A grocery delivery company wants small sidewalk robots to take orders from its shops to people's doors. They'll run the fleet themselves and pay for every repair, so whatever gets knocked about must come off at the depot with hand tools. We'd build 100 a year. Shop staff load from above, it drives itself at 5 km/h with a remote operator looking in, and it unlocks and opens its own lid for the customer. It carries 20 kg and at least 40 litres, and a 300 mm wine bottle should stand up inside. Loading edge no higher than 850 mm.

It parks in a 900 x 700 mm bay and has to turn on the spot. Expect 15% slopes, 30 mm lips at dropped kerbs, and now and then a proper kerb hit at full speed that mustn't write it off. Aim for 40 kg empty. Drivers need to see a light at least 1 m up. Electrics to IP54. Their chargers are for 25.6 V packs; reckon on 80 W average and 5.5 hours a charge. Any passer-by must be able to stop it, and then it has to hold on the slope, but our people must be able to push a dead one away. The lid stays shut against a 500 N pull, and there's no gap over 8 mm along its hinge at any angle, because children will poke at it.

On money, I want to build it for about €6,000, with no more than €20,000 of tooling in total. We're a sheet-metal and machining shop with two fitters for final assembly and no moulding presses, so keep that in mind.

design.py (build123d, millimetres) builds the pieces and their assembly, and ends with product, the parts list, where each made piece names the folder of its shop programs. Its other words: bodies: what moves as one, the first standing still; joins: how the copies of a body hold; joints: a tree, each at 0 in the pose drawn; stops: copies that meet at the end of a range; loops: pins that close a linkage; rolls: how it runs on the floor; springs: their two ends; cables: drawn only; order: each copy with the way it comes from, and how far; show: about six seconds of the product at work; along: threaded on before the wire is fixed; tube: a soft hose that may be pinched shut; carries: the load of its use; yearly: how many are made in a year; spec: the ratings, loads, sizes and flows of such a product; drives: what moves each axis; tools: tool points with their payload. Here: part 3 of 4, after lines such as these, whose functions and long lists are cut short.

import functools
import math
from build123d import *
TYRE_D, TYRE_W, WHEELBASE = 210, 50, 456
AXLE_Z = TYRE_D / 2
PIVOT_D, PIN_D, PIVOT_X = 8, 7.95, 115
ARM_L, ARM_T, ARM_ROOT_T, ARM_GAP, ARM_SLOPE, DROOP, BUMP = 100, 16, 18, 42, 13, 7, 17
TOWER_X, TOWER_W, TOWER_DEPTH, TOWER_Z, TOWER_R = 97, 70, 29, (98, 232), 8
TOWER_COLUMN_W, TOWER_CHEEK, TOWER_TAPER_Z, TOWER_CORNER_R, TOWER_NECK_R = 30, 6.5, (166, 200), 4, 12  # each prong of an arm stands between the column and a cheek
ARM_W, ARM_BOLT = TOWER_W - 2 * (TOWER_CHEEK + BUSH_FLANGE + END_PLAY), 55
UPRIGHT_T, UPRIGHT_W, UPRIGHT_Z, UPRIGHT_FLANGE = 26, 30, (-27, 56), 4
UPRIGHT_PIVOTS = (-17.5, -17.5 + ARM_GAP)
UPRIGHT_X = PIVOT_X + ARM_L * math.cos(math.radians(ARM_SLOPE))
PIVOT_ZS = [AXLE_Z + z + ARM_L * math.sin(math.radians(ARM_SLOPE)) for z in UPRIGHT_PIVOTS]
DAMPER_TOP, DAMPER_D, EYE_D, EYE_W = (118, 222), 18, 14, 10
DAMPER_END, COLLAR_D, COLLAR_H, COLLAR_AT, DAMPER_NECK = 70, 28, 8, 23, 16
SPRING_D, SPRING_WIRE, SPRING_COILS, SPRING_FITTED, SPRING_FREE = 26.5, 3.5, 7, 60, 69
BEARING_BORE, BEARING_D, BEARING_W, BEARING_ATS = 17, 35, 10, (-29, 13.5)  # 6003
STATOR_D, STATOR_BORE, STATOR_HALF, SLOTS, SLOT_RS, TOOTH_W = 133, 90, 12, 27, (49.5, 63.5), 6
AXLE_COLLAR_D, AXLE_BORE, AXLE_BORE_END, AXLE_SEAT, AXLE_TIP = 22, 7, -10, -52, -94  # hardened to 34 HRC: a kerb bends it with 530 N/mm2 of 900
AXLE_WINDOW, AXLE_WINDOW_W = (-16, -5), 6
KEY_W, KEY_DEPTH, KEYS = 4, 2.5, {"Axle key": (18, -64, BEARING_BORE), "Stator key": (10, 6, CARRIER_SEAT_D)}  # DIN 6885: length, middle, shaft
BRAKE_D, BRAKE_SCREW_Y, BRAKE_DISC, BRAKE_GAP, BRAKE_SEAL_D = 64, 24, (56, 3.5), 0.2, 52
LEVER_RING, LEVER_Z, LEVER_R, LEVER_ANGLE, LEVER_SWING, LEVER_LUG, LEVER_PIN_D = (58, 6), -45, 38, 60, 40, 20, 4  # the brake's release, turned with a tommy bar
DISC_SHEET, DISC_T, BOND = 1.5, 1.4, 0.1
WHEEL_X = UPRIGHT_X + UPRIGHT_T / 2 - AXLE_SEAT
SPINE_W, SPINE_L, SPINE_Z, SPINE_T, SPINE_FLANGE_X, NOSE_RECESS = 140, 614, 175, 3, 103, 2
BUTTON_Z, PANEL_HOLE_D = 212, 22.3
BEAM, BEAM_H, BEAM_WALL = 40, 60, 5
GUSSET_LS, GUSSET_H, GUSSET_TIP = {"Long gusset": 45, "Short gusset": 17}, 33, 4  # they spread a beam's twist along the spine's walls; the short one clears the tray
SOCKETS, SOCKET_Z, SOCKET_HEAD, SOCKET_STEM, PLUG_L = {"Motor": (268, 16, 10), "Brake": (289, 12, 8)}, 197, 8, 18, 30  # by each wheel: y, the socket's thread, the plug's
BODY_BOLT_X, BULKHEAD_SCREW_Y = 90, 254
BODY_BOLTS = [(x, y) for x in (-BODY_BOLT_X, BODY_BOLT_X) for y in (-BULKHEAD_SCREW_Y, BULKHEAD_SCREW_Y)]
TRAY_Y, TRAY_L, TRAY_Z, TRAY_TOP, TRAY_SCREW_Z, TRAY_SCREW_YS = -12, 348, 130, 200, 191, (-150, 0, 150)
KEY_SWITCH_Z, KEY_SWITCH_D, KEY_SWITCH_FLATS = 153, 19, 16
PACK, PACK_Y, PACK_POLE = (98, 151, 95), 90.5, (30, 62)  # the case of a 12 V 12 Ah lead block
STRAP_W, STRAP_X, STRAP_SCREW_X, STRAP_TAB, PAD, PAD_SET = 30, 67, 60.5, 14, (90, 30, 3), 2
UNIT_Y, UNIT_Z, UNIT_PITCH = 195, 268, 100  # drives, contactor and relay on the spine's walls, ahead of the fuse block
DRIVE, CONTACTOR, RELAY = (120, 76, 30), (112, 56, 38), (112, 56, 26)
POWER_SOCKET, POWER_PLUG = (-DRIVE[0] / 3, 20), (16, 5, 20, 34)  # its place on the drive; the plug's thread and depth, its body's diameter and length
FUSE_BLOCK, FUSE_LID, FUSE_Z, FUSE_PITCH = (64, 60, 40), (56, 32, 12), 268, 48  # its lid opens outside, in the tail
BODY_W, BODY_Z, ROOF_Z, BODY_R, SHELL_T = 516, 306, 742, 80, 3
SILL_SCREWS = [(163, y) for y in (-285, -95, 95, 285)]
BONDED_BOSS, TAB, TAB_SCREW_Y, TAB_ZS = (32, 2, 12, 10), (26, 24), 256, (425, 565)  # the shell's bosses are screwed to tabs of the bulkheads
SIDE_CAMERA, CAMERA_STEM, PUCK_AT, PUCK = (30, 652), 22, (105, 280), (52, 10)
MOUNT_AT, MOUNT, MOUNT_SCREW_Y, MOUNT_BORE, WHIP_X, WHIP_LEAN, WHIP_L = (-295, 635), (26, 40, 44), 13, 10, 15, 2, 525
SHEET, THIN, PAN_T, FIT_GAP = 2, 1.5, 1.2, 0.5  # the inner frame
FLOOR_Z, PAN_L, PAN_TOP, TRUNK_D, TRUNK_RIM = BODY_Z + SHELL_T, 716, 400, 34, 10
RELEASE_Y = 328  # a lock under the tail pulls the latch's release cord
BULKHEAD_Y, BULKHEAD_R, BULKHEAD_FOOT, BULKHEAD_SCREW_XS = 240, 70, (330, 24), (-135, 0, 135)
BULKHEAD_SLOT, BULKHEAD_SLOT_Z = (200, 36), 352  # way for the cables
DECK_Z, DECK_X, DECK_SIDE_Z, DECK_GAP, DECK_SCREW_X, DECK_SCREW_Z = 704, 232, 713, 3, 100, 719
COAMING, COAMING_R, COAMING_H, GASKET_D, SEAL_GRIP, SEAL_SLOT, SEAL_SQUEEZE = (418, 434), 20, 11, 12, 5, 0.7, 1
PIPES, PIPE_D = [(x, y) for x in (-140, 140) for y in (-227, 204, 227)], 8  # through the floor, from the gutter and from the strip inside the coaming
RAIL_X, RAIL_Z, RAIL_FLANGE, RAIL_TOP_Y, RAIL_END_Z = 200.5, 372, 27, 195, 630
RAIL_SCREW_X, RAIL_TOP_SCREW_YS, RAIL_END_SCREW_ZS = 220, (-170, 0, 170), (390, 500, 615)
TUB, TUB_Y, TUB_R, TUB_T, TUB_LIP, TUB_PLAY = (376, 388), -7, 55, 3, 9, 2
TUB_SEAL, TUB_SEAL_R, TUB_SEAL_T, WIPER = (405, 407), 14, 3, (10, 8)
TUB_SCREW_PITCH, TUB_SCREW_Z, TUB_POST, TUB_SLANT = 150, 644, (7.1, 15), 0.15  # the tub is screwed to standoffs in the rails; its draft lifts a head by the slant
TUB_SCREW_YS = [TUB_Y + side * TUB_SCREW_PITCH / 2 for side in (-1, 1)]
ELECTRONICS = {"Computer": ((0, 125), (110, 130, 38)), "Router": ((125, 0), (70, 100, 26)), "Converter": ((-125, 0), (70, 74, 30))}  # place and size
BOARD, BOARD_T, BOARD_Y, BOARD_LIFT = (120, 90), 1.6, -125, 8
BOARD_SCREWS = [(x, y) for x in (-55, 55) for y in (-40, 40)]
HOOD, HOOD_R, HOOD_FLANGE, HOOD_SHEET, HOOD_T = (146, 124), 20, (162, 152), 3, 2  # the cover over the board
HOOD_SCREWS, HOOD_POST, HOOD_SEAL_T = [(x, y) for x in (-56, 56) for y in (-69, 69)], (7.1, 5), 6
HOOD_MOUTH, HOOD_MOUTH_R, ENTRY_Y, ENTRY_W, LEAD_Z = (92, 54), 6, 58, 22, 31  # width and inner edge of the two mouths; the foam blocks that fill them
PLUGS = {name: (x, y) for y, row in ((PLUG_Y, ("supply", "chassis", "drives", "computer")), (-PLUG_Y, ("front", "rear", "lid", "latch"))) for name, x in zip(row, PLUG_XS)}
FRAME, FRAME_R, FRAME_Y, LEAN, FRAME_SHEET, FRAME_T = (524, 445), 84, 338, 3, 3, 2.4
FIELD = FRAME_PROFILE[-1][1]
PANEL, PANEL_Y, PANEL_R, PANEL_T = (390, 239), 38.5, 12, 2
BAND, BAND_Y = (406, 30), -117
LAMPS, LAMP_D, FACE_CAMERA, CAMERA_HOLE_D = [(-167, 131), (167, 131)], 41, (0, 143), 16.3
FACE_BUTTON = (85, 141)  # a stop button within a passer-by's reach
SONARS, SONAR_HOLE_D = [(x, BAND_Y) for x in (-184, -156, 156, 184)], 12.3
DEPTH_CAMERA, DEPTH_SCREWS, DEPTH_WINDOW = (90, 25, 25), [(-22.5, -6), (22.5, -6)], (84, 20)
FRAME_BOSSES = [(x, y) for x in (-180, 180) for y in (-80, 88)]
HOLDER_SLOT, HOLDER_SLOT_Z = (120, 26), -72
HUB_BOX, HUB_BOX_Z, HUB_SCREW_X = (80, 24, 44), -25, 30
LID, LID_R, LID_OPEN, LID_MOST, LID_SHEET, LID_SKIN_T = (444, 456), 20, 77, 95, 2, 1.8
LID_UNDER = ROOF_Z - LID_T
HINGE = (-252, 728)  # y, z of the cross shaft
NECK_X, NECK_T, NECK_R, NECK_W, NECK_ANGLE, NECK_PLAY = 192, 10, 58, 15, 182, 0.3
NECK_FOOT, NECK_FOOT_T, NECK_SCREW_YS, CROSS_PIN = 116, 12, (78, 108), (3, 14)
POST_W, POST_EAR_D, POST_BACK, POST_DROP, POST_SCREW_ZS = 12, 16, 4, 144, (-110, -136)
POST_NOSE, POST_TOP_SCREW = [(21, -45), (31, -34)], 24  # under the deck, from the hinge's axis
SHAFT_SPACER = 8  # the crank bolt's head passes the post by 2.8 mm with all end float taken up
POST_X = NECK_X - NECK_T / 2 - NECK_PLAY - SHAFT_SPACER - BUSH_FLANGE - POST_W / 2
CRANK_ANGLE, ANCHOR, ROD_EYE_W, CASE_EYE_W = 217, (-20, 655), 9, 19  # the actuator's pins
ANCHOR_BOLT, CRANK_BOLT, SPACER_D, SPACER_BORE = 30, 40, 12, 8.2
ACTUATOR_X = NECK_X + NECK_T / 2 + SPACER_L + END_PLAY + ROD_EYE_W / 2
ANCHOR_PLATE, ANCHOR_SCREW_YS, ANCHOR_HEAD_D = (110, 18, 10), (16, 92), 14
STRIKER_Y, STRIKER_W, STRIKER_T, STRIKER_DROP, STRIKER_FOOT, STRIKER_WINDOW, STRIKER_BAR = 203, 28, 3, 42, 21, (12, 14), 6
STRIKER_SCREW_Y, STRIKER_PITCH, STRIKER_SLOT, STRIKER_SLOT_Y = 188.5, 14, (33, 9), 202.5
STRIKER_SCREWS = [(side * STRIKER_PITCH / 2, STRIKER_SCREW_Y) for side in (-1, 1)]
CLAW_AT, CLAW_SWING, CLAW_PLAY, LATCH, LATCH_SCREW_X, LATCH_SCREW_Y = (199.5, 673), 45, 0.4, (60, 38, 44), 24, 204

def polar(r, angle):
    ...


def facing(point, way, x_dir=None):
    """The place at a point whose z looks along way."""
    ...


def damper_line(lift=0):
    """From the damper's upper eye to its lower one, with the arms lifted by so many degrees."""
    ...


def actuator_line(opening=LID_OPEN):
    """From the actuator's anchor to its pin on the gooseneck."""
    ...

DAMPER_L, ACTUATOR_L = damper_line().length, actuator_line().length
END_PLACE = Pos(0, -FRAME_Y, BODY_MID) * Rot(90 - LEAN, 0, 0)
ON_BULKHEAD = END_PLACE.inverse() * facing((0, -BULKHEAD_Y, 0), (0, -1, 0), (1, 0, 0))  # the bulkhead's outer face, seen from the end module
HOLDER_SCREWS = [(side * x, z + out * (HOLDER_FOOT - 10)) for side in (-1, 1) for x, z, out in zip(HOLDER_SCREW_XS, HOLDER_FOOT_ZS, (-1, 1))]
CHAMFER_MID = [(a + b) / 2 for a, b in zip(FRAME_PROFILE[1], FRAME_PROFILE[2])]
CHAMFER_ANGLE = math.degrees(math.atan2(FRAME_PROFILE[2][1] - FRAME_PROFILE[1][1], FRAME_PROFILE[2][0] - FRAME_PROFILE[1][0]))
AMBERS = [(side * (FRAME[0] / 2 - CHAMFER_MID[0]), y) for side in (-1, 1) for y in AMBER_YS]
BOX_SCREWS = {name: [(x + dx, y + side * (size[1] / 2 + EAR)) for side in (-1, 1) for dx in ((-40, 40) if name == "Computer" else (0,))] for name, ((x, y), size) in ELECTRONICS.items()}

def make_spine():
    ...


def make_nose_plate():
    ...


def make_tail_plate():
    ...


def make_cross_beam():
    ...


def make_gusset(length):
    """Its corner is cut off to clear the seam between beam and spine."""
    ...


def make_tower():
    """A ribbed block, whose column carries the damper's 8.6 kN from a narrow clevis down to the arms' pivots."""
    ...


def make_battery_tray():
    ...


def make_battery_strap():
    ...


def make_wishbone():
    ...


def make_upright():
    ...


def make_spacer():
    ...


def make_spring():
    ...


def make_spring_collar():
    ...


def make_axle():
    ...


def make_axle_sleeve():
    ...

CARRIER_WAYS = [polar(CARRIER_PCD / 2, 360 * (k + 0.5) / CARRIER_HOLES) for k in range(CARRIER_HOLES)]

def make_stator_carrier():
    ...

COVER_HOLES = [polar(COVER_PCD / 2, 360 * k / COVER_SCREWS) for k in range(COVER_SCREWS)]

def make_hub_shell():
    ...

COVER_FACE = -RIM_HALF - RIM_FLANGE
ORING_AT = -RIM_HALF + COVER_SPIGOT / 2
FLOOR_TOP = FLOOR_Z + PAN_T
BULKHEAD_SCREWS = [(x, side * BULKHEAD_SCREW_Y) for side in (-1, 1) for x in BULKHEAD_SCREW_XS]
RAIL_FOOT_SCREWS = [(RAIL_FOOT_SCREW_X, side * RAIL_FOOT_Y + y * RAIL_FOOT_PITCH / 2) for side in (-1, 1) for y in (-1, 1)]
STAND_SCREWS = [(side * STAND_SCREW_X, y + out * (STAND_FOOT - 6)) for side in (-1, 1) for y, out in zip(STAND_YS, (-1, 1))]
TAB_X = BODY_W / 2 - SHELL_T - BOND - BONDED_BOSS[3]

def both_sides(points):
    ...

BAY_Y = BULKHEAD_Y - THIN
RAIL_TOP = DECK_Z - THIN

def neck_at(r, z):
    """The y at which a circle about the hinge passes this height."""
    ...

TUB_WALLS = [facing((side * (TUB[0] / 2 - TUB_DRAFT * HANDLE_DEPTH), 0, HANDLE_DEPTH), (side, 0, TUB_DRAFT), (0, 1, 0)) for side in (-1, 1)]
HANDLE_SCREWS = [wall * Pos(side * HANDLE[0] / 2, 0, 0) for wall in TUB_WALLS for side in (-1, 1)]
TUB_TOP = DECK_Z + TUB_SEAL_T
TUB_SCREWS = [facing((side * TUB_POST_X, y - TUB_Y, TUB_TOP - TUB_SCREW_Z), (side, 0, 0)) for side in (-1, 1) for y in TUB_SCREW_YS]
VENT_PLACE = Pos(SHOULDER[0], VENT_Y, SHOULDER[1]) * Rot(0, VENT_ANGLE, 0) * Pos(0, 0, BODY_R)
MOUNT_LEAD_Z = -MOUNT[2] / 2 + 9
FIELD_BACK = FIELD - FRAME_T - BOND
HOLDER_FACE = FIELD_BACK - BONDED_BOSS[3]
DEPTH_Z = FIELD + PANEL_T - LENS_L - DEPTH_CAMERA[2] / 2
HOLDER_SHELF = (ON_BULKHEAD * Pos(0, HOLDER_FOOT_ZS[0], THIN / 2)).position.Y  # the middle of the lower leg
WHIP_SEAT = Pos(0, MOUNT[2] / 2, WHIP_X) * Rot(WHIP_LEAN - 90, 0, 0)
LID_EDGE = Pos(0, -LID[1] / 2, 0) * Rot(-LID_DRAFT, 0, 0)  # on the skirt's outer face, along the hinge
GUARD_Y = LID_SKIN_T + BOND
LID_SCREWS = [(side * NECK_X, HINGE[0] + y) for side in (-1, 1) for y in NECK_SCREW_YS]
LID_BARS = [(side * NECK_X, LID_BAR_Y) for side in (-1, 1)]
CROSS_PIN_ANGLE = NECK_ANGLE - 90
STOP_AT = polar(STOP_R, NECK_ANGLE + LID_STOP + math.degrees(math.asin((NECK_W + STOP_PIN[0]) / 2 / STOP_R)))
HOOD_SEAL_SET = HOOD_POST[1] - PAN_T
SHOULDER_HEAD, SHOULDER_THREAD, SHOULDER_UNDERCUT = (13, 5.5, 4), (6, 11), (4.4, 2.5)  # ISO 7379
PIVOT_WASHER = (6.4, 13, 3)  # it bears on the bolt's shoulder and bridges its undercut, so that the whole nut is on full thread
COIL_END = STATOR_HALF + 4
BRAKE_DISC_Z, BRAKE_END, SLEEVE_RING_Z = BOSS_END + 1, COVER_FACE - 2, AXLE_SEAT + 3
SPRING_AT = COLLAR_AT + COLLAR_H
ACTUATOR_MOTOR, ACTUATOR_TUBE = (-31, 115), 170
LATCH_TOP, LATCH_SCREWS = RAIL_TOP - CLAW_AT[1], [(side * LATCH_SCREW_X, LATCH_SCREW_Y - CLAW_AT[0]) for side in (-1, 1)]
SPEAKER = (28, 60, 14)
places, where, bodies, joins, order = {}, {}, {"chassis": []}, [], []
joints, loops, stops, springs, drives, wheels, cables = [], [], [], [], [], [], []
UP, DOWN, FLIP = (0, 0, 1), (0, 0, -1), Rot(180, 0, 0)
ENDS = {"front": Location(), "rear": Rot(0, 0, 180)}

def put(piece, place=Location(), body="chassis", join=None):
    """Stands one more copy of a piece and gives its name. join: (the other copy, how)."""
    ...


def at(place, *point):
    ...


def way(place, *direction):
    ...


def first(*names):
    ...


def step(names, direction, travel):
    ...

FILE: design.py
def axially(names, travel=25, sense=1):
    """Steps for copies that go in along their own z."""
    ways = {}
    for name in names:
        ways.setdefault(tuple(way(where[name], 0, 0, sense)), []).append(name)
    return [s for direction, same in ways.items() for s in step(same, direction, travel)]


def group(name, steps, direction, travel):
    return [{"group": name, "steps": steps}] + step("@" + name, direction, travel)


def clinch(sheet, spots, d=4, body="chassis"):
    return axially([put(f"Clinch nut M{d}", spot, body, (sheet, "press")) for spot in spots], 5)


def screws(spots, size="M4x8", body="chassis", travel=25):
    return axially([put(f"Screw {size}", spot, body) for spot in spots], travel)


def pivot(place, length, body):
    """A shoulder bolt with its head at this place, its washer and its nut."""
    shoulder = place * Pos(0, 0, -length) * FLIP
    bolt, washer, nut = put(f"Shoulder bolt 8x{length}", place, body), put("Pivot washer", shoulder, body), put("Lock nut M6", shoulder * Pos(0, 0, PIVOT_WASHER[2]), body)
    return axially([bolt], length + SHOULDER_THREAD[1] + 2) + axially([washer], SHOULDER_THREAD[1] + 1) + axially([nut], SHOULDER_THREAD[1] + 1)


def in_panel(piece, thread, place, wall, stem):
    """A panel part from the outside and its nut from the inside."""
    return axially([put(piece, place)], stem + 5) + axially([put(f"Panel nut M{thread}", place * Pos(0, 0, -wall) * FLIP)], stem - wall + 1)


def cable(d, *points, place=Location(), on="chassis", colour="black"):
    """A cable along straight runs with round corners. A point is (x, y, z), or (x, y, z, body)."""
    spots = [Vector(at(place, *p[:3])) for p in points]
    carried = [p[3] if len(p) > 3 else on for p in points]
    runs = [b - a for a, b in zip(spots, spots[1:])]
    needs = [0, *[4 * d * math.tan(math.radians(a.get_angle(b)) / 2) for a, b in zip(runs, runs[1:])], 0]
    fits = [min(1, 0.96 * run.length / max(a + b, 0.01)) for run, a, b in zip(runs, needs, needs[1:])]
    through = [(carried[0], spots[0], runs[0])]
    for k in range(1, len(runs)):
        cut = needs[k] * min(fits[k - 1], fits[k])
        through += [(carried[k], spots[k] - runs[k - 1].normalized() * cut, runs[k - 1]), (carried[k], spots[k] + runs[k].normalized() * cut, runs[k])]
    through.append((carried[-1], spots[-1], runs[-1]))
    cables.append({"d": d, "finish": f"{colour} rubber", "through": [[body, [round(v, 2) for v in spot], [round(v, 4) for v in run.normalized()]] for body, spot, run in through]})


# Every screw has a nylon locking patch, and every pivot a lock nut. Clinch nuts go in before the coat, and grommets snap in; both are listed as press fits
# The chassis is TIG-welded, reamed, then coated.
BEAM_Z, WALL_X, NOSE_Y = SPINE_Z - BEAM_H / 2, SPINE_W / 2 - SPINE_T, SPINE_L / 2 - NOSE_RECESS
CORNERS = {f"{end} {side}": Pos(0, y * WHEELBASE / 2, 0) * Rot(0, 0, turn) for end, y in (("front", -1), ("rear", 1)) for side, turn in (("left", 0), ("right", 180))}
spine = put("Spine")
order += first(spine)
for turn, plate in zip(ENDS.values(), ("Nose plate", "Tail plate")):
    order += axially([put(plate, turn * facing((0, SPINE_T - NOSE_Y, BUTTON_Z), (0, -1, 0), (1, 0, 0)), join=(spine, "weld"))], 10)
    order += step(put("Cross beam", turn * Pos(0, -WHEELBASE / 2, BEAM_Z), join=(spine, "weld")), DOWN, 20)
GUSSET_X = WALL_X - 1.5 * SPINE_T  # where the spine's bend begins
for k, turn in enumerate(ENDS.values(), 1):
    for name, out in zip(GUSSET_LS, (-1, 1)):
        gussets = [put(name, turn * facing((x, (out * BEAM - WHEELBASE) / 2, SPINE_Z), (-out, 0, 0), (0, out, 0)), join=(spine, "weld")) for x in (-GUSSET_X, GUSSET_X)]
        joins.extend([gusset, f"Cross beam-{k}", "weld"] for gusset in gussets)
        order += step(gussets, DOWN, 20)
for k, corner in enumerate(CORNERS.values()):
    order += step(put("Tower", corner * Pos(TOWER_X, 0, 0), join=(f"Cross beam-{k // 2 + 1}", "weld")), way(corner, 1, 0, 0), 20)
order += clinch(spine, [facing((side * WALL_X, TRAY_Y + y, TRAY_SCREW_Z), (-side, 0, 0)) for side in (-1, 1) for y in TRAY_SCREW_YS])
HEADS = {name: 1 if way(corner, 0, 1, 0)[1] * corner.position.Y > 0 else -1 for name, corner in CORNERS.items()}  # bolt heads and plugs lie toward the robot's end
SOCKET_PLACES = {(name, kind): corner * facing((SPINE_W / 2, HEADS[name] * (y - WHEELBASE / 2), SOCKET_Z), (1, 0, 0), (0, 0, 1)) for name, corner in CORNERS.items() for kind, (y, _, _) in SOCKETS.items()}
for (_, kind), place in SOCKET_PLACES.items():
    order += in_panel(f"{kind} socket", SOCKETS[kind][1], place, SPINE_T, SOCKET_STEM)
for turn, panel_part in zip(ENDS.values(), ("Stop button", "Charge socket")):
    order += in_panel(panel_part, 22, turn * facing((0, -NOSE_Y, BUTTON_Z), (0, -1, 0)), SPINE_T, 35)
fuses = facing((0, NOSE_Y - SPINE_T, FUSE_Z), (0, 1, 0), (-1, 0, 0))
order += axially([put("Fuse block", fuses)], 15, -1) + screws([fuses * Pos(0, side * FUSE_PITCH / 2, SPINE_T) for side in (-1, 1)])
for unit, end, side in (("Motor drive", "front", -1), ("Contactor", "front", 1), ("Motor drive", "rear", -1), ("Brake relay", "rear", 1)):
    wall = ENDS[end] * facing((side * WALL_X, -UNIT_Y, UNIT_Z), (-side, 0, 0), (0, 1, 0))
    order += step(put(unit, wall), UP, 100) + screws([wall * Pos(x * UNIT_PITCH / 2, 0, -SPINE_T) * FLIP for x in (-1, 1)])
order += axially([put("Power plug", wall * Pos(*POWER_SOCKET, DRIVE[2])) for wall in places["Motor drive"]], 10)


def motor_wheel(name, hub, upright_place):
    """The hub motor with its brake and upright, as one group."""
    fixed, turning = f"{name} upright", f"{name} wheel"
    out, back, up = way(hub, 0, 0, 1), way(hub, 0, 0, -1), way(hub, 1, 0, 0)
    axle = put("Axle", hub, fixed)
    keys = {key: put(key, hub * facing((shaft / 2 - KEY_DEPTH, 0, middle), (1, 0, 0), UP), fixed) for key, (_, middle, shaft) in KEYS.items()}
    carrier = put("Stator carrier", hub, fixed, (axle, "press"))
    stator = put("Stator", hub, fixed, (carrier, "glue"))
    inside = first(carrier) + step([stator, put("Winding", hub, fixed), put("Hall sensors", hub, fixed)], out, 40)
    grommet = put("Axle grommet", hub * facing((AXLE_COLLAR_D / 2, 0, sum(AXLE_WINDOW) / 2), (1, 0, 0), UP), fixed, (axle, "press"))
    steps = first(axle) + step([keys["Stator key"], grommet], up, 10) + group(f"{name} stator", inside, out, 50)
    steps += step(put("Wave washer", hub, fixed), out, 20) + axially([put("Lead seal", hub * Pos(0, 0, AXLE_TIP) * FLIP, fixed, (axle, "press"))], 12)
    shell, cover = put("Hub shell", hub, turning), put("Hub cover", hub, turning)
    inboard, outboard = [[put("Bearing inner ring", hub * Pos(0, 0, z), fixed), put("Bearing outer ring", hub * Pos(0, 0, z), turning, (seat, "glue"))] for z, seat in zip(BEARING_ATS, (cover, shell))]
    rotor, tyre = put("Rotor", hub, turning, (shell, "glue")), put("Tyre", hub, turning, (shell, "press"))
    rim = first(shell) + step(outboard, back, 45) + step(rotor, back, 40) + step(put("Wheel disc", hub, turning, (shell, "glue")), out, 10)
    lid = first(cover) + step(inboard, out, 20) + step(put("Lip seal", hub, turning, (cover, "press")), back, 10) + step(put("O-ring", hub * Pos(0, 0, ORING_AT), turning), out, 10)
    steps += group(f"{name} cover", lid, back, 85) + group(f"{name} rim", rim, out, 60)  # three long studs through the cover guide the magnets over the stator; screws then take their place
    steps += screws([hub * Pos(x, y, COVER_FACE) * FLIP for x, y in COVER_HOLES], "M4x12", turning)
    steps += step(put("Axle sleeve", hub * Pos(0, 0, AXLE_SEAT), fixed), back, 70)
    brake, lever = put("Brake body", hub, fixed), put("Brake lever", hub, f"{name} brake lever")
    sealed = [brake, lever, put("Brake disc", hub, turning), put("Brake seal", hub, fixed), put("Brake O-ring", hub * Pos(0, 0, SLEEVE_RING_Z), fixed)]
    steps += step(sealed, back, 75) + step(keys["Axle key"], up, 10)
    upright = put("Upright", upright_place, fixed)
    bushes = [put("Bush", upright_place * facing((0, side * UPRIGHT_W / 2, z), (0, side, 0)), fixed, (upright, "press")) for side in (-1, 1) for z in UPRIGHT_PIVOTS]
    steps += group(f"{name} bushed upright", first(upright) + axially(bushes, 12), back, 45)
    steps += axially([put("Axle nut", hub * Pos(0, 0, AXLE_SEAT - UPRIGHT_T) * FLIP, fixed)], 16)
    steps += screws([hub * Pos(0, side * BRAKE_SCREW_Y, AXLE_SEAT - UPRIGHT_FLANGE) * FLIP for side in (-1, 1)], "M4x12", fixed) + step(tyre, out, 60)
    joints.append({"name": f"{name} brake lever", "type": "hinge", "on": fixed, "moves": f"{name} brake lever", "at": at(hub, 0, 0, LEVER_Z), "axis": out, "range": [0, LEVER_SWING], "holds_by": [lever, brake]})
    stops.extend({"joint": f"{name} brake lever", "at": end, "between": [lever, brake]} for end in (0, LEVER_SWING))
    joints.append({"name": turning, "type": "hinge", "on": fixed, "moves": turning, "at": at(hub, 0, 0, 0), "axis": [1, 0, 0]})
    drives.append({"joint": turning, "by": [stator, rotor], "rated": 8, "peak": 16, "speed": 900, "brake": True})
    wheels.append([turning, tyre])
    return group(f"{name} motor", steps, out, 80)


for name, corner in CORNERS.items():
    outward, lifting = way(corner, 1, 0, 0), way(corner, 0, -1, 0)
    head = HEADS[name]
    arms = {f"{name} {level} arm": corner * Pos(PIVOT_X, 0, z) * Rot(0, ARM_SLOPE, 0) for level, z in zip(("lower", "upper"), PIVOT_ZS)}
    for body, place in arms.items():
        arm = put("Wishbone", place, body)
        bushes = [put("Bush", place * facing((0, side * ARM_W / 2, 0), (0, side, 0)), body, (arm, "press")) for side in (-1, 1)]
        order += group(f"bushed {body}", first(arm) + axially(bushes, 12), outward, 40) + pivot(place * facing((0, head * TOWER_W / 2, 0), (0, head, 0)), TOWER_W, "chassis")
        joints.append({"name": body, "type": "hinge", "on": "chassis", "moves": body, "at": at(place, 0, 0, 0), "axis": lifting})
    lower, upper = arms
    joints[-2].update({"range": [-DROOP, BUMP], "holds_by": "load"})  # drawn at ride height, empty; the spring holds it there against the weight
    joints.append({"name": f"{name} upright", "type": "hinge", "on": lower, "moves": f"{name} upright", "at": at(arms[lower], ARM_L, 0, 0), "axis": lifting})
    loops.append({"between": [upper, f"{name} upright"], "at": at(arms[upper], ARM_L, 0, 0), "axis": lifting})
    upright_place = corner * Pos(UPRIGHT_X, 0, AXLE_Z)
    order += motor_wheel(name, corner * facing((WHEEL_X, 0, AXLE_Z), (1, 0, 0), UP), upright_place)
    for body, place in arms.items():
        order += pivot(place * facing((ARM_L, head * ARM_W / 2, 0), (0, head, 0)), ARM_BOLT, body)
    strut = corner * facing((DAMPER_TOP[0], 0, DAMPER_TOP[1]), damper_line(), damper_line().rotate(Axis.Y, 90))
    tube, rod = put("Damper body", strut, f"{name} damper"), put("Damper rod", strut, f"{name} damper rod")
    spring, collar = put("Spring", strut * Pos(0, 0, SPRING_AT), f"{name} damper"), put("Spring collar", strut * Pos(0, 0, SPRING_AT) * FLIP, f"{name} damper")
    order += group(f"{name} strut", first(tube, rod) + axially([spring], 100, -1) + axially([collar], 40), way(strut, -1, 0, 0), 60)
    order += pivot(strut * facing((0, head * TOWER_COLUMN_W / 2, 0), (0, head, 0)), TOWER_COLUMN_W, "chassis") + pivot(strut * facing((0, head * UPRIGHT_W / 2, DAMPER_L), (0, head, 0)), UPRIGHT_W, f"{name} upright")
    joints.append({"name": f"{name} damper", "type": "hinge", "on": "chassis", "moves": f"{name} damper", "at": at(strut, 0, 0, 0), "axis": lifting})
    joints.append({"name": f"{name} damper rod", "type": "slide", "on": f"{name} damper", "moves": f"{name} damper rod", "at": at(strut, 0, 0, DAMPER_END), "axis": way(strut, 0, 0, 1)})
    loops.append({"between": [f"{name} damper rod", f"{name} upright"], "at": at(strut, 0, 0, DAMPER_L), "axis": lifting})
    order += axially([put(f"{kind} plug", SOCKET_PLACES[name, kind] * Pos(0, 0, SOCKET_HEAD)) for kind in SOCKETS], 10)
    stops += [{"joint": lower, "at": end, "between": [tube, rod]} for end in (-DROOP, BUMP)]
    springs.append({"copy": spring, "from": [f"{name} damper", at(strut, 0, 0, SPRING_AT)], "to": [f"{name} damper rod", at(strut, 0, 0, SPRING_AT + SPRING_FITTED)]})

# The packs go into their tray, and the tray under the spine.
tray_place = Pos(0, TRAY_Y, 0)
steps = first(put("Battery tray", tray_place)) + in_panel("Key switch", KEY_SWITCH_D, facing((SPINE_W / 2 + THIN, TRAY_Y, KEY_SWITCH_Z), (1, 0, 0), (0, 1, 0)), THIN, 30)

for end, turn in ENDS.items():
    place = tray_place * turn * Pos(0, -PACK_Y, TRAY_Z + THIN)
    strap, feet = put("Battery strap", place), [place * Pos(side * STRAP_SCREW_X, 0, SHEET) for side in (-1, 1)]
    padded = first(strap) + clinch(strap, feet) + axially([put("Battery pad", place * Pos(0, 0, PACK[2] + PAD_SET), join=(strap, "glue"))], 100, -1)
    steps += axially([put("Battery pack", place)], 80) + group(f"{end} strap", padded, UP, 110) + screws([foot * Pos(0, 0, -SHEET - THIN) * FLIP for foot in feet])
order += group("battery", steps, DOWN, 110)
order += screws([facing((side * (SPINE_W / 2 + THIN), TRAY_Y + y, TRAY_SCREW_Z), (side, 0, 0)) for side in (-1, 1) for y in TRAY_SCREW_YS])

# The floor and what stands on it
pan = put("Floor pan")
box_screws = [point for points in BOX_SCREWS.values() for point in points]
steps = first(pan) + clinch(pan, [Pos(x, y, FLOOR_TOP) for x, y in both_sides(SILL_SCREWS)] + [Pos(x, y, FLOOR_Z) * FLIP for x, y in BULKHEAD_SCREWS + both_sides(RAIL_FOOT_SCREWS) + STAND_SCREWS + box_screws])
steps += axially([put(piece, Pos(x, BOARD_Y + y, FLOOR_Z), join=(pan, "press")) for piece, spots in (("Board standoff", BOARD_SCREWS), ("Cover standoff", HOOD_SCREWS)) for x, y in spots], 15, -1)
steps += axially([put("Trunk grommet", Pos(0, 0, FLOOR_TOP), join=(pan, "press"))], 10) + in_panel("Release lock", KEY_SWITCH_D, Pos(0, RELEASE_Y, FLOOR_Z) * FLIP, PAN_T, 30)
order += group("floor", steps, UP, 30)
order += axially([put(name, Pos(x, y, FLOOR_TOP)) for name, ((x, y), _) in ELECTRONICS.items()], 20) + screws([Pos(x, y, FLOOR_TOP + 3) for x, y in box_screws])
BOARD_TOP = FLOOR_Z + BOARD_LIFT + BOARD_T
order += axially([put("Controller board", Pos(0, BOARD_Y, FLOOR_Z + BOARD_LIFT))], 20) + screws([Pos(x, BOARD_Y + y, BOARD_TOP) for x, y in BOARD_SCREWS], "M3x6")
hood_place = Pos(0, BOARD_Y, FLOOR_TOP + HOOD_SEAL_SET)
for turn in ENDS.values():
    order += axially([put("Cover seal", Pos(0, BOARD_Y, FLOOR_TOP) * turn, join=(pan, "glue"))], 30)
    order += axially([put("Cable entry", Pos(0, BOARD_Y, FLOOR_TOP) * turn * Pos(0, ENTRY_Y, 0), join=(pan, "glue"))], 30)
order += axially([put("Board cover", hood_place)], 50)
order += screws([hood_place * Pos(x, y, HOOD_T) for x, y in HOOD_SCREWS], "M4x8 flanged")
order += step(put("Tub stand"), UP, 60) + screws([Pos(x, y, FLOOR_TOP + THIN) for x, y in STAND_SCREWS])

# The inner frame
for end, turn in ENDS.items():
    bulkhead = put("Bulkhead", turn)
    steps = first(bulkhead) + clinch(bulkhead, [turn * Pos(side * BODY_BOLT_X, -BULKHEAD_SCREW_Y, FLOOR_TOP + THIN) for side in (-1, 1)], 8)
    steps += axially([put("Bulkhead trim", turn * facing((0, -BAY_Y, BULKHEAD_SLOT_Z), (0, 1, 0), (1, 0, 0)), join=(bulkhead, "press"))], 10)
    order += group(f"{end} wall", steps, UP, 20)
order += screws([Pos(x, y, FLOOR_TOP + THIN) for x, y in BULKHEAD_SCREWS])
order += screws([Pos(x, y, FLOOR_Z - SPINE_T) * FLIP for x, y in BODY_BOLTS], "M8x12")  # from outside: the body lifts off whole
for end, turn in ENDS.items():
    rail = put("Side rail", turn)
    rail_ends = [turn * facing((RAIL_SCREW_X, side * BULKHEAD_Y, z), (0, side, 0)) for side in (-1, 1) for z in RAIL_END_SCREW_ZS]
    steps = first(rail) + clinch(rail, [spot * Pos(0, 0, -2 * THIN) * FLIP for spot in rail_ends] + [turn * Pos(RAIL_SCREW_X, y, RAIL_TOP - THIN) * FLIP for y in RAIL_TOP_SCREW_YS])
    side = way(turn, 1, 0, 0)[0]
    steps += axially([put("Tub standoff", facing((side * (RAIL_X + THIN), y, TUB_SCREW_Z), (-side, 0, 0)), join=(rail, "press")) for y in TUB_SCREW_YS], 20, -1)
    order += group(f"rail {end}", steps, UP, 420) + screws(rail_ends + [turn * Pos(x, y, FLOOR_TOP + THIN) for x, y in RAIL_FOOT_SCREWS])
ram = facing((ACTUATOR_X, *ANCHOR), actuator_line(), (1, 0, 0))
actuator, ram_rod = put("Actuator case", ram, "actuator"), put("Actuator rod", ram * Pos(0, 0, ACTUATOR_L), "actuator rod")
anchor = facing((RAIL_X + THIN, *ANCHOR), (1, 0, 0), (0, 1, 0))
order += axially([put("Anchor plate", anchor)]) + screws([anchor * Pos(x, 0, -THIN) * FLIP for x in ANCHOR_SCREW_YS], "M4x12")
order += step([actuator, ram_rod], (1, 0, 0), 60) + pivot(anchor * FLIP, ANCHOR_BOLT, "chassis")

# The deck is welded and coated, and takes its seals and the latch on the bench.
deck, coaming_top = put("Deck"), Pos(0, 0, DECK_Z + COAMING_H)
deck_ends = [facing((x, side * BULKHEAD_Y, DECK_SCREW_Z), (0, side, 0)) for side in (-1, 1) for x in (-DECK_SCREW_X, DECK_SCREW_X)]
steps = first(deck) + clinch(deck, [spot * Pos(0, 0, -2 * THIN) * FLIP for spot in deck_ends])
for turn in ENDS.values():
    steps += step(put("Coaming", turn * Pos(0, 0, DECK_Z), join=(deck, "weld")), UP, 40)
for turn in ENDS.values():
    steps += step(put("Side seal", turn, join=(deck, "clamp")), UP, 30) + step(put("End seal", turn, join=(deck, "clamp")), UP, 40)
steps += step([put("Neck wiper", Pos(side * NECK_X, neck_at(NECK_R - NECK_W / 2, DECK_Z + 1) - WIPER[1] / 2 + FIT_GAP, DECK_Z) * FLIP, join=(deck, "glue")) for side in (-1, 1)], UP, 20)
gasket = put("Gasket", coaming_top, join=("Coaming-1", "clamp"))
steps += step(gasket, UP, 30)
latch_place = Pos(0, *CLAW_AT)
latch, claw = put("Latch case", latch_place), put("Latch claw", latch_place * Rot(-CLAW_SWING, 0, 0), "claw")
steps += step([latch, claw], DOWN, 20) + screws([latch_place * Pos(x, y, LATCH_TOP + THIN) for x, y in LATCH_SCREWS])
steps += step(put("Drain hose", join=(latch, "press")), DOWN, 20)
order += group("top", steps, UP, 80)
order += screws(deck_ends + [Pos(side * RAIL_SCREW_X, y, DECK_Z) for side in (-1, 1) for y in RAIL_TOP_SCREW_YS], "M4x8 sealing")

# The hinge comes in from the front, folded down, and swings up through the deck.
hinge_place = Plane((0, *HINGE), (0, 1, 0), (1, 0, 0)).location
neck_place = hinge_place * Rot(0, 0, LID_OPEN)
lid_place = Pos(0, *HINGE) * Rot(LID_OPEN, 0, 0) * Pos(0, -HINGE[0], -HINGE[1])
shaft_place = neck_place * Rot(0, 0, CROSS_PIN_ANGLE)
shaft = put("Hinge shaft", shaft_place, "lid")
steps = first(shaft)
for side, hand in ((1, "left"), (-1, "right")):
    post = put("Hinge post", hinge_place * Pos(0, 0, side * POST_X))
    bush = put("Bush", facing((side * (POST_X + POST_W / 2), *HINGE), (side, 0, 0)), join=(post, "press"))
    pin = put("Stop pin", hinge_place * facing((*STOP_AT, side * (POST_X - POST_W / 2)), (0, 0, side)), join=(post, "press"))
    steps += group(f"{hand} post", first(post) + axially([bush, pin], 15), (side, 0, 0), 40)
    steps += axially([put("Shaft spacer", facing((side * (NECK_X - NECK_T / 2 - SHAFT_SPACER), *HINGE), (side, 0, 0)), "lid")], 20)
    neck = put("Gooseneck", neck_place * Pos(0, 0, side * NECK_X), "lid")
    steps += step(neck, (side, 0, 0), 15)
    steps += axially([put("Cross pin", shaft_place * facing((-CROSS_PIN[1] / 2, 0, side * NECK_X), (1, 0, 0)), "lid", (neck, "press"))], 20)
order += group("hinge", steps, (0, -1, 0), 200)
order[-1]["turn"] = {"at": [0, *HINGE], "axis": [1, 0, 0], "angle": -LID_OPEN - 35}
order += screws([facing((side * POST_X, -BAY_Y, HINGE[1] + z), (0, 1, 0)) for side in (-1, 1) for z in POST_SCREW_ZS], "M4x12")
order += screws([Pos(side * POST_X, HINGE[0] + POST_TOP_SCREW, DECK_Z) for side in (-1, 1)], "M4x8 sealing")
crank = neck_place * Pos(*polar(NECK_R, CRANK_ANGLE), NECK_X)
order += step(put("Spacer", crank * Pos(0, 0, NECK_T / 2), "lid"), (0, -1, 0), 100) + pivot(crank * Pos(0, 0, -NECK_T / 2) * FLIP, CRANK_BOLT, "lid")
order[-3] = {"put": order[-3]["put"], "path": [[-150, 0, 0], [0, 120, 0], [0, 0, 150]]}
tub_seal = put("Tub seal", Pos(0, 0, DECK_Z), join=(deck, "glue"))
order += [{"put": [tub_seal], "path": [[0, 4, 27], [0, 40, 0], [0, 0, 150]]}]

# The shell takes its cameras and aerials, and comes down over the frame onto the deck's seals.
shell = put("Shell")
tabs = [facing((x, side * TAB_SCREW_Y, z), (-x, 0, 0)) for side in (-1, 1) for x, z in both_sides([(TAB_X, z) for z in TAB_ZS])]
fitted = first(shell) + axially([put("Bonded boss", tab * Pos(0, 0, -BONDED_BOSS[3]), join=(shell, "glue")) for tab in tabs], 15)
for side in (-1, 1):
    fitted += in_panel("Camera", 16, facing((side * BODY_W / 2, *SIDE_CAMERA), (side, 0, 0)), SHELL_T, CAMERA_STEM)
fitted += in_panel("Satellite aerial", 12, Pos(*PUCK_AT, ROOF_Z), SHELL_T, 14) + axially([put("Speaker", VENT_PLACE, join=(shell, "glue"))], 20, -1)
mount_place = facing((-BODY_W / 2, *MOUNT_AT), (-1, 0, 0), (0, -1, 0))
mount = put("Aerial mount", mount_place)
steps = first(mount) + axially([put("Insert", mount_place * Pos(side * MOUNT_SCREW_Y, 0, 0) * FLIP, join=(mount, "press")) for side in (-1, 1)], 10)  # melted in
fitted += group("aerial", steps + axially([put("Whip", mount_place * WHIP_SEAT, join=(mount, "glue"))], 25), (-1, 0, 0), 20)
fitted += screws([mount_place * Pos(side * MOUNT_SCREW_Y, 0, -SHELL_T) * FLIP for side in (-1, 1)], "M4x8 flanged")
order += [{"group": "skin", "steps": fitted}, {"put": ["@skin"], "path": [[0, 0, 25], [0, -7, 0], [0, 0, 480]]}]
order += [{"put": [put("Screw M4x8 flanged", tab * Pos(0, 0, THIN))], "path": [way(tab, 0, 0, 40), [0, math.copysign(150, tab.position.Y), 0]]} for tab in tabs]
for turn in ENDS.values():
    order += [{"put": [put("Sill", turn)], "path": [[0, 0, -10], [120 * v for v in way(turn, 1, 0, 0)]]}] + screws([turn * Pos(x, y, BODY_Z) * FLIP for x, y in SILL_SCREWS], "M4x8 flanged")

# The end modules are built on the bench and screwed on from inside. Each frame is screwed to its holder by its corners, and its rim bears on shell and floor pan.
SHELF_TOP = HOLDER_SHELF + THIN / 2
for end, turn in ENDS.items():
    place = turn * END_PLACE
    frame, holder = put("End frame", place), put("Sensor holder", place)
    steps = first(frame) + axially([put(piece, place * Pos(0, 0, FIELD + BOND), join=(frame, "glue")) for piece in ("Face panel", "Sensor window")], 15)
    steps += [s for piece in ("Rim seal", "Pan seal") for s in axially([put(piece, place, join=(frame, "glue"))], 15, -1)]
    steps += axially([put("Bonded boss", place * Pos(x, y, FIELD_BACK) * FLIP, join=(frame, "glue")) for x, y in FRAME_BOSSES], 40)
    outside, wall = FIELD + BOND + PANEL_T, FRAME_T + BOND + PANEL_T
    for piece, thread, points, stem in (("Headlamp", 22, LAMPS, 24), ("Camera", 16, [FACE_CAMERA], CAMERA_STEM), ("Ultrasonic sensor", 12, SONARS, 24), ("Stop button", 22, [FACE_BUTTON], 35)):
        for x, y in points:
            steps += in_panel(piece, thread, place * Pos(x, y, outside), wall, stem)
    steps += axially([put("Amber lamp", place * Pos(x, y, CHAMFER_MID[1]) * Rot(0, math.copysign(CHAMFER_ANGLE, x), 0) * Pos(0, 0, BOND), join=(frame, "glue")) for x, y in AMBERS], 10)
    inner = first(holder) + clinch(holder, [place * ON_BULKHEAD * Pos(x, z, THIN) for x, z in HOLDER_SCREWS], 5)
    inner += axially([put("Holder trim", place * facing((0, SHELF_TOP, HOLDER_SLOT_Z), (0, 1, 0), (1, 0, 0)), join=(holder, "press"))], 10)
    inner += step(put("Depth camera", place * Pos(0, SHELF_TOP - THIN - DEPTH_CAMERA[1] / 2, DEPTH_Z)), way(place, 0, -1, 0), 20)
    inner += screws([place * facing((x, SHELF_TOP, DEPTH_Z + z), (0, 1, 0)) for x, z in DEPTH_SCREWS])
    inner += step(put("Sensor hub", place * Pos(0, SHELF_TOP + HUB_BOX[1] / 2, HUB_BOX_Z)), way(place, 0, 1, 0), 20)
    inner += screws([place * facing((side * HUB_SCREW_X, SHELF_TOP - THIN, HUB_BOX_Z), (0, -1, 0)) for side in (-1, 1)])
    steps += group(f"{end} sensors", inner, way(place, 0, 0, -1), 60) + screws([place * Pos(x, y, HOLDER_FACE - THIN) * FLIP for x, y in FRAME_BOSSES], "M4x8 flanged")
    order += group(f"{end} module", steps, way(turn, 0, -1, 0), 150)
    order += [{"put": [put("Screw M5x10", turn * facing((x, -BAY_Y, z), (0, 1, 0)))], "path": [way(turn, 0, 150, 0), way(turn, -x / 2, 0, 0), [0, 0, ROOF_Z + 30 - z]]} for x, z in HOLDER_SCREWS]
order += step([put("Drain pipe", Pos(x, y, DECK_Z), join=(deck, "glue")) for x, y in PIPES], UP, 450)

# The tub lies on the deck's seal and on its stand. Four security screws keep the public from the electronics under it. The lid comes last.
tub_place = Pos(0, TUB_Y, TUB_TOP) * FLIP
tub = put("Tub", tub_place)
steps = first(tub) + axially([put("Tub handle", tub_place * wall * Pos(0, 0, -TUB_T) * FLIP) for wall in TUB_WALLS], 20) + screws([tub_place * spot for spot in HANDLE_SCREWS], "M4x8 flanged")
order += group("cargo tub", steps, UP, 400) + screws([tub_place * spot * Pos(0, 0, -TUB_T - TUB_SLANT) * FLIP for spot in TUB_SCREWS], "M4x10 security")
lid_up, lid_under = way(lid_place, 0, 0, 1), lid_place * Pos(0, 0, LID_UNDER)
plate = put("Lid plate", lid_under, "lid")
core = put("Lid core", lid_under * Pos(0, 0, LID_SHEET), "lid", (plate, "glue"))
bars = [put(piece, lid_under * Pos(x, y, LID_SHEET), "lid", (plate, "glue")) for piece, points in (("Lid bar", LID_BARS), ("Striker bar", [(0, STRIKER_SCREW_Y)])) for x, y in points]
steps = first(plate) + step(core, lid_up, 20) + step(bars, lid_up, 20)
lid_skin, lid_edge = put("Lid skin", lid_under, "lid", (core, "glue")), lid_under * LID_EDGE
edged = first(lid_skin) + axially([put("Lid guard", lid_edge * Pos(0, GUARD_Y, 0), "lid", (lid_skin, "glue"))], 15, -1)
edged += step(put("Lid wedge", lid_edge, "lid", (lid_skin, "glue")), way(lid_edge, 0, -1, 0), 10)
steps += group("guarded skin", edged, lid_up, 40) + axially([put("Striker", lid_under, "lid")], 20, -1)
steps += screws([lid_under * Pos(x, y, -STRIKER_T) * FLIP for x, y in STRIKER_SCREWS], "M4x12", "lid")
order += [{"group": "lid sandwich", "steps": steps}, {"put": ["@lid sandwich"], "path": [way(lid_place, 0, 6, 0), way(lid_place, 0, 0, 60)]}]
order += screws([lid_under * Pos(x, y, -NECK_FOOT_T) * FLIP for x, y in LID_SCREWS], "M4x20", "lid")
joints += [{"name": "lid", "type": "hinge", "on": "chassis", "moves": "lid", "at": [0, *HINGE], "axis": [1, 0, 0], "range": [-LID_OPEN, LID_MOST - LID_OPEN]},
           {"name": "actuator", "type": "hinge", "on": "chassis", "moves": "actuator", "at": at(ram, 0, 0, 0), "axis": [1, 0, 0]},
           {"name": "actuator rod", "type": "slide", "on": "actuator", "moves": "actuator rod", "at": at(ram, 0, 0, 150), "axis": way(ram, 0, 0, 1)},
           {"name": "latch", "type": "hinge", "on": "chassis", "moves": "claw", "at": [0, *CLAW_AT], "axis": [1, 0, 0], "range": [0, CLAW_SWING], "after": {"lid": -LID_OPEN}}]
loops.append({"between": ["actuator rod", "lid"], "at": at(ram, 0, 0, ACTUATOR_L), "axis": [1, 0, 0]})
# The actuator's 200 N act on a lever of 36.7 to 58 mm, and shut the lid against a wind of 12 m/s. Over the last half of the closing stroke, from 47 degrees, a resistor on the board
# holds its current to 0.7 A, about 50 N: with the lid's weight that is 120 N on a finger 50 mm from the hinge, and 13 N at the free edge. A stall of 1 s turns it back.
# Along the hinge, guard and wedge keep the slot between 2 and 4.5 mm at every angle, a little more where the roof curves away.
# The gasket is squeezed 2.3 mm, by 67 N; the claw's ramp adds the last 25 N at the striker, with 0.36 N m.
# A hand that forces the open lid slips the actuator's brake at 400 N, and past the driven range meets the stop pins.
drives += [{"joint": "lid", "by": [actuator, ram_rod], "rated": 7.3, "peak": 11, "speed": 22, "brake": True},
           {"joint": "latch", "by": [latch, claw], "rated": 0.5, "peak": 1, "speed": 90, "brake": True}]

# Supply: two packs in series, 25.6 V 18 Ah, 30 A and 60 A for 3 s, to the fuse block (10 mm2). The charge socket enters there, through 10 A.
#   24 V drives, fuse 50 A: contactor, then both motor drives (6 mm2).
#     Each drive feeds two hub motors (7.5 A rated, 15 A peak; three phases of 0.75 mm2, the Hall leads and the thermistor's in one cable with a 9-pole plug)
#     and their two brakes (0.4 A), which close without it: 20 N m in all, twice what a loaded robot needs on 15%.
#     Each brake's line passes a contact of its own in the brake relay; its 4-pole plug carries the coil and the release switch.
#   12 V enable chain, 0.25 A, fuse 0.75 A on the controller board, in series: the three stop buttons, the key switch, the four brakes' release switches, then the coils of contactor and brake relay side by side.
#     So each button opens the brakes' lines whatever the rolling motors feed back, and a robot with a brake left released can't drive. The controller reads the chain's end.
#   24 V logic, fuse 10 A: the converter, which the key switch's second pole turns on by its own lead.
#   12 V 10 A from the converter: computer (1.7 A), router (0.4 A) and controller board (5 A at most), which makes its own 5 V and 3.3 V.
#     Controller: CAN to the drives, the enable chain, the key's signal contact, and a harness to each sensor hub (0.7 A, fuse 1.5 A)
#     for lamps, markers and range sensors; four more cores pass straight through the hub to its module's stop button. The rear hub also feeds the speaker, and the front hub the whip's lamp (25 mA).
#     12 V motors, fuse 3 A: out through the stop buttons' second contacts, and back to the bridges of the lid's actuator (2 A) and the latch (0.5 A).
#     Each plug that takes CAN or the serial lead off the controller has its TVS array.
#     Computer: a serial lead to the controller, USB to each hub for its two cameras, both side cameras, Ethernet to the router. Router: both aerials.
# Cables end in their units' sealed plugs and are tied to the sheet on their way; ties, and all plugs but the wheels' and the drives' power plugs, are left out
RUN_Z, PLUG_Z = FLOOR_TOP + LEAD_Z, BOARD_TOP + 7
DRIVE_X, POLE_Z = WALL_X - DRIVE[2], TRAY_Z + THIN + PACK[2] + 8
UNIT_END, FUSE_Y, HUB_Y = UNIT_Y - CONTACTOR[0] / 2, NOSE_Y - SPINE_T - FUSE_BLOCK[2], SHELF_TOP + HUB_BOX[1] / 2


def from_plug(name, beyond=20):
    """Up from the controller's plug, and out through the cable entry."""
    x, y = PLUGS[name]
    return (x, BOARD_Y + y, PLUG_Z), (x, BOARD_Y + y, RUN_Z), (x, BOARD_Y + math.copysign(HOOD[1] / 2 + beyond, y), RUN_Z)


for name, corner in CORNERS.items():
    hub, fixed, arm = corner * facing((WHEEL_X, 0, AXLE_Z), (1, 0, 0), UP), f"{name} upright", f"{name} lower arm"
    head, plug_x = HEADS[name], SPINE_W / 2 + SOCKET_HEAD + PLUG_L
    motor_y, brake_y = [head * (y - WHEELBASE / 2) for y, _, _ in SOCKETS.values()]
    cable(6, (WHEEL_X - 21, 0, AXLE_Z, fixed), (174, 0, AXLE_Z, fixed), (160, head * 10, 121, arm), (154, head * 46, 122, arm), (150, motor_y + head * 6, SOCKET_Z), (plug_x, motor_y, SOCKET_Z), place=corner)
    x = WHEEL_X + AXLE_SEAT + 3.5
    cable(3.6, (x, head * BRAKE_D / 2, AXLE_Z, fixed), (x, head * 52, AXLE_Z, fixed), (165, head * 56, 121, arm), (150, brake_y, SOCKET_Z), (plug_x, brake_y, SOCKET_Z), place=corner)
    for d, side, end, colour in ((3.6, 1, (*polar(SLOT_RS[0] - 1, 45), 14.5), "yellow"), (2, -1, (*polar(STATOR_D / 2 - 8.5, -45), COIL_END + 0.5), "red")):  # phases; Hall sensors
        y, (way_x, way_y) = side * (2.8 - d / 2), CARRIER_WAYS[0]
        cable(d, (0, y, -21), (0, y, -10.5), (14, y, -10.5), (way_x, side * way_y, -8), (way_x + 2, side * (way_y + 2), 16), end, place=hub, on=fixed, colour=colour)
SOCKET_X, MOTOR_Y, BRAKE_Y = SPINE_W / 2 - SOCKET_STEM, SOCKETS["Motor"][0], SOCKETS["Brake"][0]
DRIVE_END, RELAY_X, RELAY_Z, LEDGE_X = UNIT_Y - DRIVE[0] / 2, WALL_X - RELAY[2], UNIT_Z - RELAY[1] / 2, WALL_X - 6
POWER_X, POWER_Y, POWER_Z = DRIVE_X - POWER_PLUG[3], UNIT_Y - POWER_SOCKET[0], UNIT_Z + POWER_SOCKET[1]
for turn in ENDS.values():  # from the motors' sockets to their drive
    cable(5, (SOCKET_X, -MOTOR_Y, SOCKET_Z), (22, -MOTOR_Y, SOCKET_Z), (18, -220, SOCKET_Z), (10, -185, 238), (-8, -160, 238), (-DRIVE_X, -160, 238), place=turn)
    cable(5, (-SOCKET_X, -MOTOR_Y, SOCKET_Z), (-22, -MOTOR_Y, SOCKET_Z), (-18, -230, SOCKET_Z), (-12, -UNIT_Y, 238), (-DRIVE_X, -UNIT_Y, 238), place=turn)
RISES = {-1: [(-LEDGE_X, 150, 218), (-LEDGE_X, 150, RELAY_Z)], 1: [(LEDGE_X, 172, 218), (-54, 172, 218), (-54, 172, RELAY_Z)]}
for side, rise in RISES.items():  # from the brakes' sockets to the relay; the front ones run along the walls, beside the packs
    cable(3.6, (side * SOCKET_X, -BRAKE_Y, SOCKET_Z), (side * 34, -BRAKE_Y, SOCKET_Z), (side * 34, -BRAKE_Y + 8, 218), (side * LEDGE_X, -245, 218), *rise)
    cable(3.6, (side * SOCKET_X, BRAKE_Y, SOCKET_Z), (side * 34, BRAKE_Y, SOCKET_Z), (side * 34, 255 - 4 * side, 218), (-54, 228 - 10 * side, 222), (-54, 228 - 10 * side, RELAY_Z))
cable(4, (-58, -DRIVE_END, 256), (-58, UNIT_END, 256))  # the drives' brake outputs to the relay
cable(4, (DRIVE_X, UNIT_Y, 280), (-RELAY_X, UNIT_Y, 280))
cable(4, (58, -UNIT_END, 250), (58, 120, 236), (-46, 120, 248), (-46, UNIT_END, 248), colour="yellow")  # the enable chain and the coils, from contactor to relay

POLE_X, FRONT_POLE, REAR_POLE = PACK_POLE[0], TRAY_Y - PACK_Y + PACK_POLE[1], TRAY_Y + PACK_Y - PACK_POLE[1]
cable(6, (POLE_X, FRONT_POLE, POLE_Z), (POLE_X, FRONT_POLE, POLE_Z + 25), (POLE_X, REAR_POLE, POLE_Z + 25), (POLE_X, REAR_POLE, POLE_Z), colour="red")
# The packs' and the key switch's leads lie in loops, so that the tray can be let down and unplugged. The drives are reached through its opening, the fuses from outside, in the tail.
cable(6, (-POLE_X, REAR_POLE, POLE_Z), (-POLE_X, REAR_POLE, 257), (45, 60, 250), (45, 100, 250), (-25, 135, 248), (-25, FUSE_Y, 248), colour="red")
cable(6, (-POLE_X, FRONT_POLE, POLE_Z), (-POLE_X, FRONT_POLE, 268), (-46, 30, 268), (35, 65, 262), (35, 100, 262), (-25, 135, 259), (-25, FUSE_Y, 259))
cable(8, (-25, FUSE_Y, 271), (-25, 110, 275), (50, -100, 275), (50, -UNIT_END, 275), colour="red")  # fuse block to contactor
cable(7, (WALL_X - CONTACTOR[2], -POWER_Y, POWER_Z), (-POWER_X, -POWER_Y, POWER_Z), colour="red")  # contactor to the drives' plugs
cable(7, (52, -UNIT_END, POWER_Z), (52, -90, POWER_Z), (-20, 130, POWER_Z), (-20, POWER_Y, POWER_Z), (POWER_X, POWER_Y, POWER_Z), colour="red")
cable(5, (0, NOSE_Y - 35, BUTTON_Z), (0, 235, BUTTON_Z), (0, 235, 256), (0, FUSE_Y, 256), colour="red")  # charge socket
cable(4, (0, 35 - NOSE_Y, BUTTON_Z), (0, -250, BUTTON_Z), (0, -235, 256), (WALL_X - CONTACTOR[2], -235, 256))  # stop button
for y, onward in ((-2.5, [(-48, -70, 246), (-48, -105, 246), (42, -115, 246), (42, -UNIT_END, 246)]), (2.5, [(-48, 50, 246), (-50, -40, 285), (-8, -3, 290), (-8, -3, 328), (-90, -3, 328)])):
    cable(4, (SPINE_W / 2 + THIN - 30, TRAY_Y + y, KEY_SWITCH_Z), (10, TRAY_Y + y, KEY_SWITCH_Z), (10, TRAY_Y + y, 244), *onward)  # key switch: to the contactor, and to the converter
cable(4, (-52, -DRIVE_END, 298), (-52, -100, 298), (52, 100, 298), (52, DRIVE_END, 298), colour="blue")  # CAN from drive to drive
cable(5, (-8, FUSE_Y, 268), (-7, 7, 280), (-7, 7, 335), (-90, 7, 335), colour="red")  # up the trunk to the converter
cable(5, *from_plug("chassis"), (-5, -7, RUN_Z), (-5, -7, 275), (40, -100, 260), (40, -UNIT_END, 260))  # enable chain, key switch and stop button
cable(5, *from_plug("drives"), (6, -4, RUN_Z), (6, -4, 260), (-52, -100, 280), (-52, -DRIVE_END, 280), colour="blue")  # CAN
cable(5, *from_plug("supply"), (-42, -18, 334), (-90, -18, 332), colour="red")
cable(4, (-90, 25, 325), (-35, 25, 325), (-35, 60, 325), colour="red")  # 12 V to the computer and the router
cable(4, (-90, -8, 322), (-50, -8, 322), (-25, -23, 322), (90, -23, 322), colour="red")
cable(5, *from_plug("computer", 70), (20, 35, 333), (20, 60, 333), colour="blue")
cable(5, (90, 25, 325), (40, 25, 325), (40, 60, 325), colour="blue")  # Ethernet
cable(5, *from_plug("lid", 32), (120, -213, RUN_Z), (225, -211, RUN_Z + 6), (238, -170, 420), (238, -130, 560), (238, -185, 625), (*at(ram, 0, ACTUATOR_MOTOR[0], ACTUATOR_MOTOR[1] + 20), "actuator"),
      (*at(ram, 0, *ACTUATOR_MOTOR), "actuator"))
cable(5, *from_plug("latch", 24), (92, -211, RUN_Z), (92, 210, RUN_Z), (20, 210, 450), (20, 210, RAIL_TOP - LATCH[2]))
cable(3, (-20, 208, RAIL_TOP - LATCH[2]), (-20, 208, 450), (-60, 208, 356), (-60, RELEASE_Y, 356), (0, RELEASE_Y, 375), (0, RELEASE_Y, FLOOR_Z + 30), colour="yellow")  # the latch's release cord
for side in (-1, 1):
    cable(4, (side * (BODY_W / 2 - CAMERA_STEM), *SIDE_CAMERA), (side * 220, *SIDE_CAMERA), (side * 220, 100, 420), (side * 215, 100, 350), (side * 170, 105, 335), (side * 55, 105, 335))
cable(3, (*PUCK_AT, ROOF_Z - 14), (*PUCK_AT, 700), (95, 305, 650), (95, 305, 520), (105, 215, 480), (105, 215, 335), (105, 100, 325), (105, 50, 325))
whip_leads = [(at(mount_place * WHIP_SEAT, x, 0, -20), *[(across, MOUNT_AT[0] - x, MOUNT_AT[1] + MOUNT_LEAD_Z) for across in (-BODY_W / 2 - WHIP_X + 1, -225)]) for x in (-1.3, 1.6)]
cable(3, *whip_leads[0], (-225, -290, 520), (-115, -280, 490), (-115, -215, 470), (-115, -225, 324), (105, -225, 324), (105, -100, 325), (105, -50, 325))  # the aerial's lead, to the router
cable(2.5, *whip_leads[1], *[at(END_PLACE, x, y, -42) for x, y in ((-225, 0), (-125, HUB_Y + 6), (-HUB_BOX[0] / 2, HUB_Y + 6))], colour="yellow")  # the whip's lamp, to the front hub

for end, turn in ENDS.items():
    place, side_x = turn * END_PLACE, HUB_BOX[0] / 2
    for x, y in LAMPS:
        s = math.copysign(1, x)
        cable(3, (x, y, outside - 24), (x, y, -10), (s * 100, y, -12), (s * 100, HUB_Y + 6, -10), (s * side_x, HUB_Y + 6, -10), place=place)
    for k, (x, y) in enumerate(AMBERS):
        s = math.copysign(1, x)
        cable(2.5, (x, y, CHAMFER_MID[1]), (x, y, 12), (s * 125, HUB_Y + 6, -18 - 6 * (k % 2)), (s * side_x, HUB_Y + 6, -18 - 6 * (k % 2)), place=place, colour="yellow")
    for x, y in SONARS:
        s, z = math.copysign(1, x), -40 if abs(x) > 170 else -32
        cable(3, (x, y, outside - 24), (x, y, z), (s * 130, y, z), (s * 115, HUB_Y - 2, z), (s * side_x, HUB_Y - 2, z), place=place)
    cable(4, (*FACE_CAMERA, outside - CAMERA_STEM), (*FACE_CAMERA, HUB_BOX_Z), (0, HUB_Y + HUB_BOX[1] / 2, HUB_BOX_Z), place=place)
    cable(4, (*FACE_BUTTON, outside - 35), (*FACE_BUTTON, HUB_BOX_Z), (20, -40, HUB_BOX_Z), (20, HUB_Y + HUB_BOX[1] / 2, HUB_BOX_Z), place=place)
    hub_back = HUB_BOX_Z - HUB_BOX[2] / 2
    cable(4, (0, BAND_Y, DEPTH_Z - DEPTH_CAMERA[2] / 2), (0, BAND_Y, HOLDER_SLOT_Z), (0, HUB_Y, HOLDER_SLOT_Z), (0, HUB_Y, hub_back), place=place)
    harness, usb = [[at(place, x, HUB_Y, hub_back), at(place, x, HUB_Y, HOLDER_SLOT_Z), at(turn, x, -275, RUN_Z + 10)] for x in (-25, 25)]
    if end == "front":
        cable(5, *harness, *from_plug("front", 25)[::-1])
        cable(5, *usb, (25, -228, RUN_Z + 10), (99, -205, RUN_Z + 10), (99, 95, RUN_Z + 10), (72, 95, 342), (55, 95, 342), colour="blue")
    else:
        cable(5, *harness, (25, 215, RUN_Z + 14), (-92, 215, RUN_Z + 14), (-92, 150, RUN_Z + 4), (-92, -215, RUN_Z + 4), (-30, -219, RUN_Z + 10), *from_plug("rear", 32)[::-1])
        cable(5, *usb, (-25, 236, RUN_Z + 6), (-25, 212, 335), (-25, 190, 335), colour="blue")
        cable(2.5, at(VENT_PLACE, 0, 0, -SHELL_T - SPEAKER[2]), at(VENT_PLACE, 0, 0, -50), at(place, -90, 135, -40), at(place, -90, -40, -25), at(place, -20, -40, -25), at(place, -20, HUB_Y + HUB_BOX[1] / 2, -25))

if __name__ == "__main__":
    def copies(piece, shape):
        return [place * shape for place in places[piece]]

    assembly = Compound(children=[
        *copies("Spine", make_spine()),  # Spine
        *copies("Nose plate", make_nose_plate()),  # Nose plate
        *copies("Tail plate", make_tail_plate()),  # Tail plate
        *copies("Cross beam", make_cross_beam()),  # Cross beam
        *copies("Long gusset", make_gusset(GUSSET_LS["Long gusset"])),  # Long gusset
        *copies("Short gusset", make_gusset(GUSSET_LS["Short gusset"])),  # Short gusset
        *copies("Tower", make_tower()),  # Tower
        *copies("Battery tray", make_battery_tray()),  # Battery tray
        *copies("Battery strap", make_battery_strap()),  # Battery strap
        *copies("Wishbone", make_wishbone()),  # Wishbone
        *copies("Upright", make_upright()),  # Upright
        *copies("Spacer", make_spacer()),  # Spacer
        *copies("Spring", make_spring()),  # Spring
        *copies("Spring collar", make_spring_collar()),  # Spring collar
        *copies("Axle", make_axle()),  # Axle
        *copies("Axle sleeve", make_axle_sleeve()),  # Axle sleeve
        *copies("Stator carrier", make_stator_carrier()),  # Stator carrier
        *copies("Hub shell", make_hub_shell()),  # Hub shell
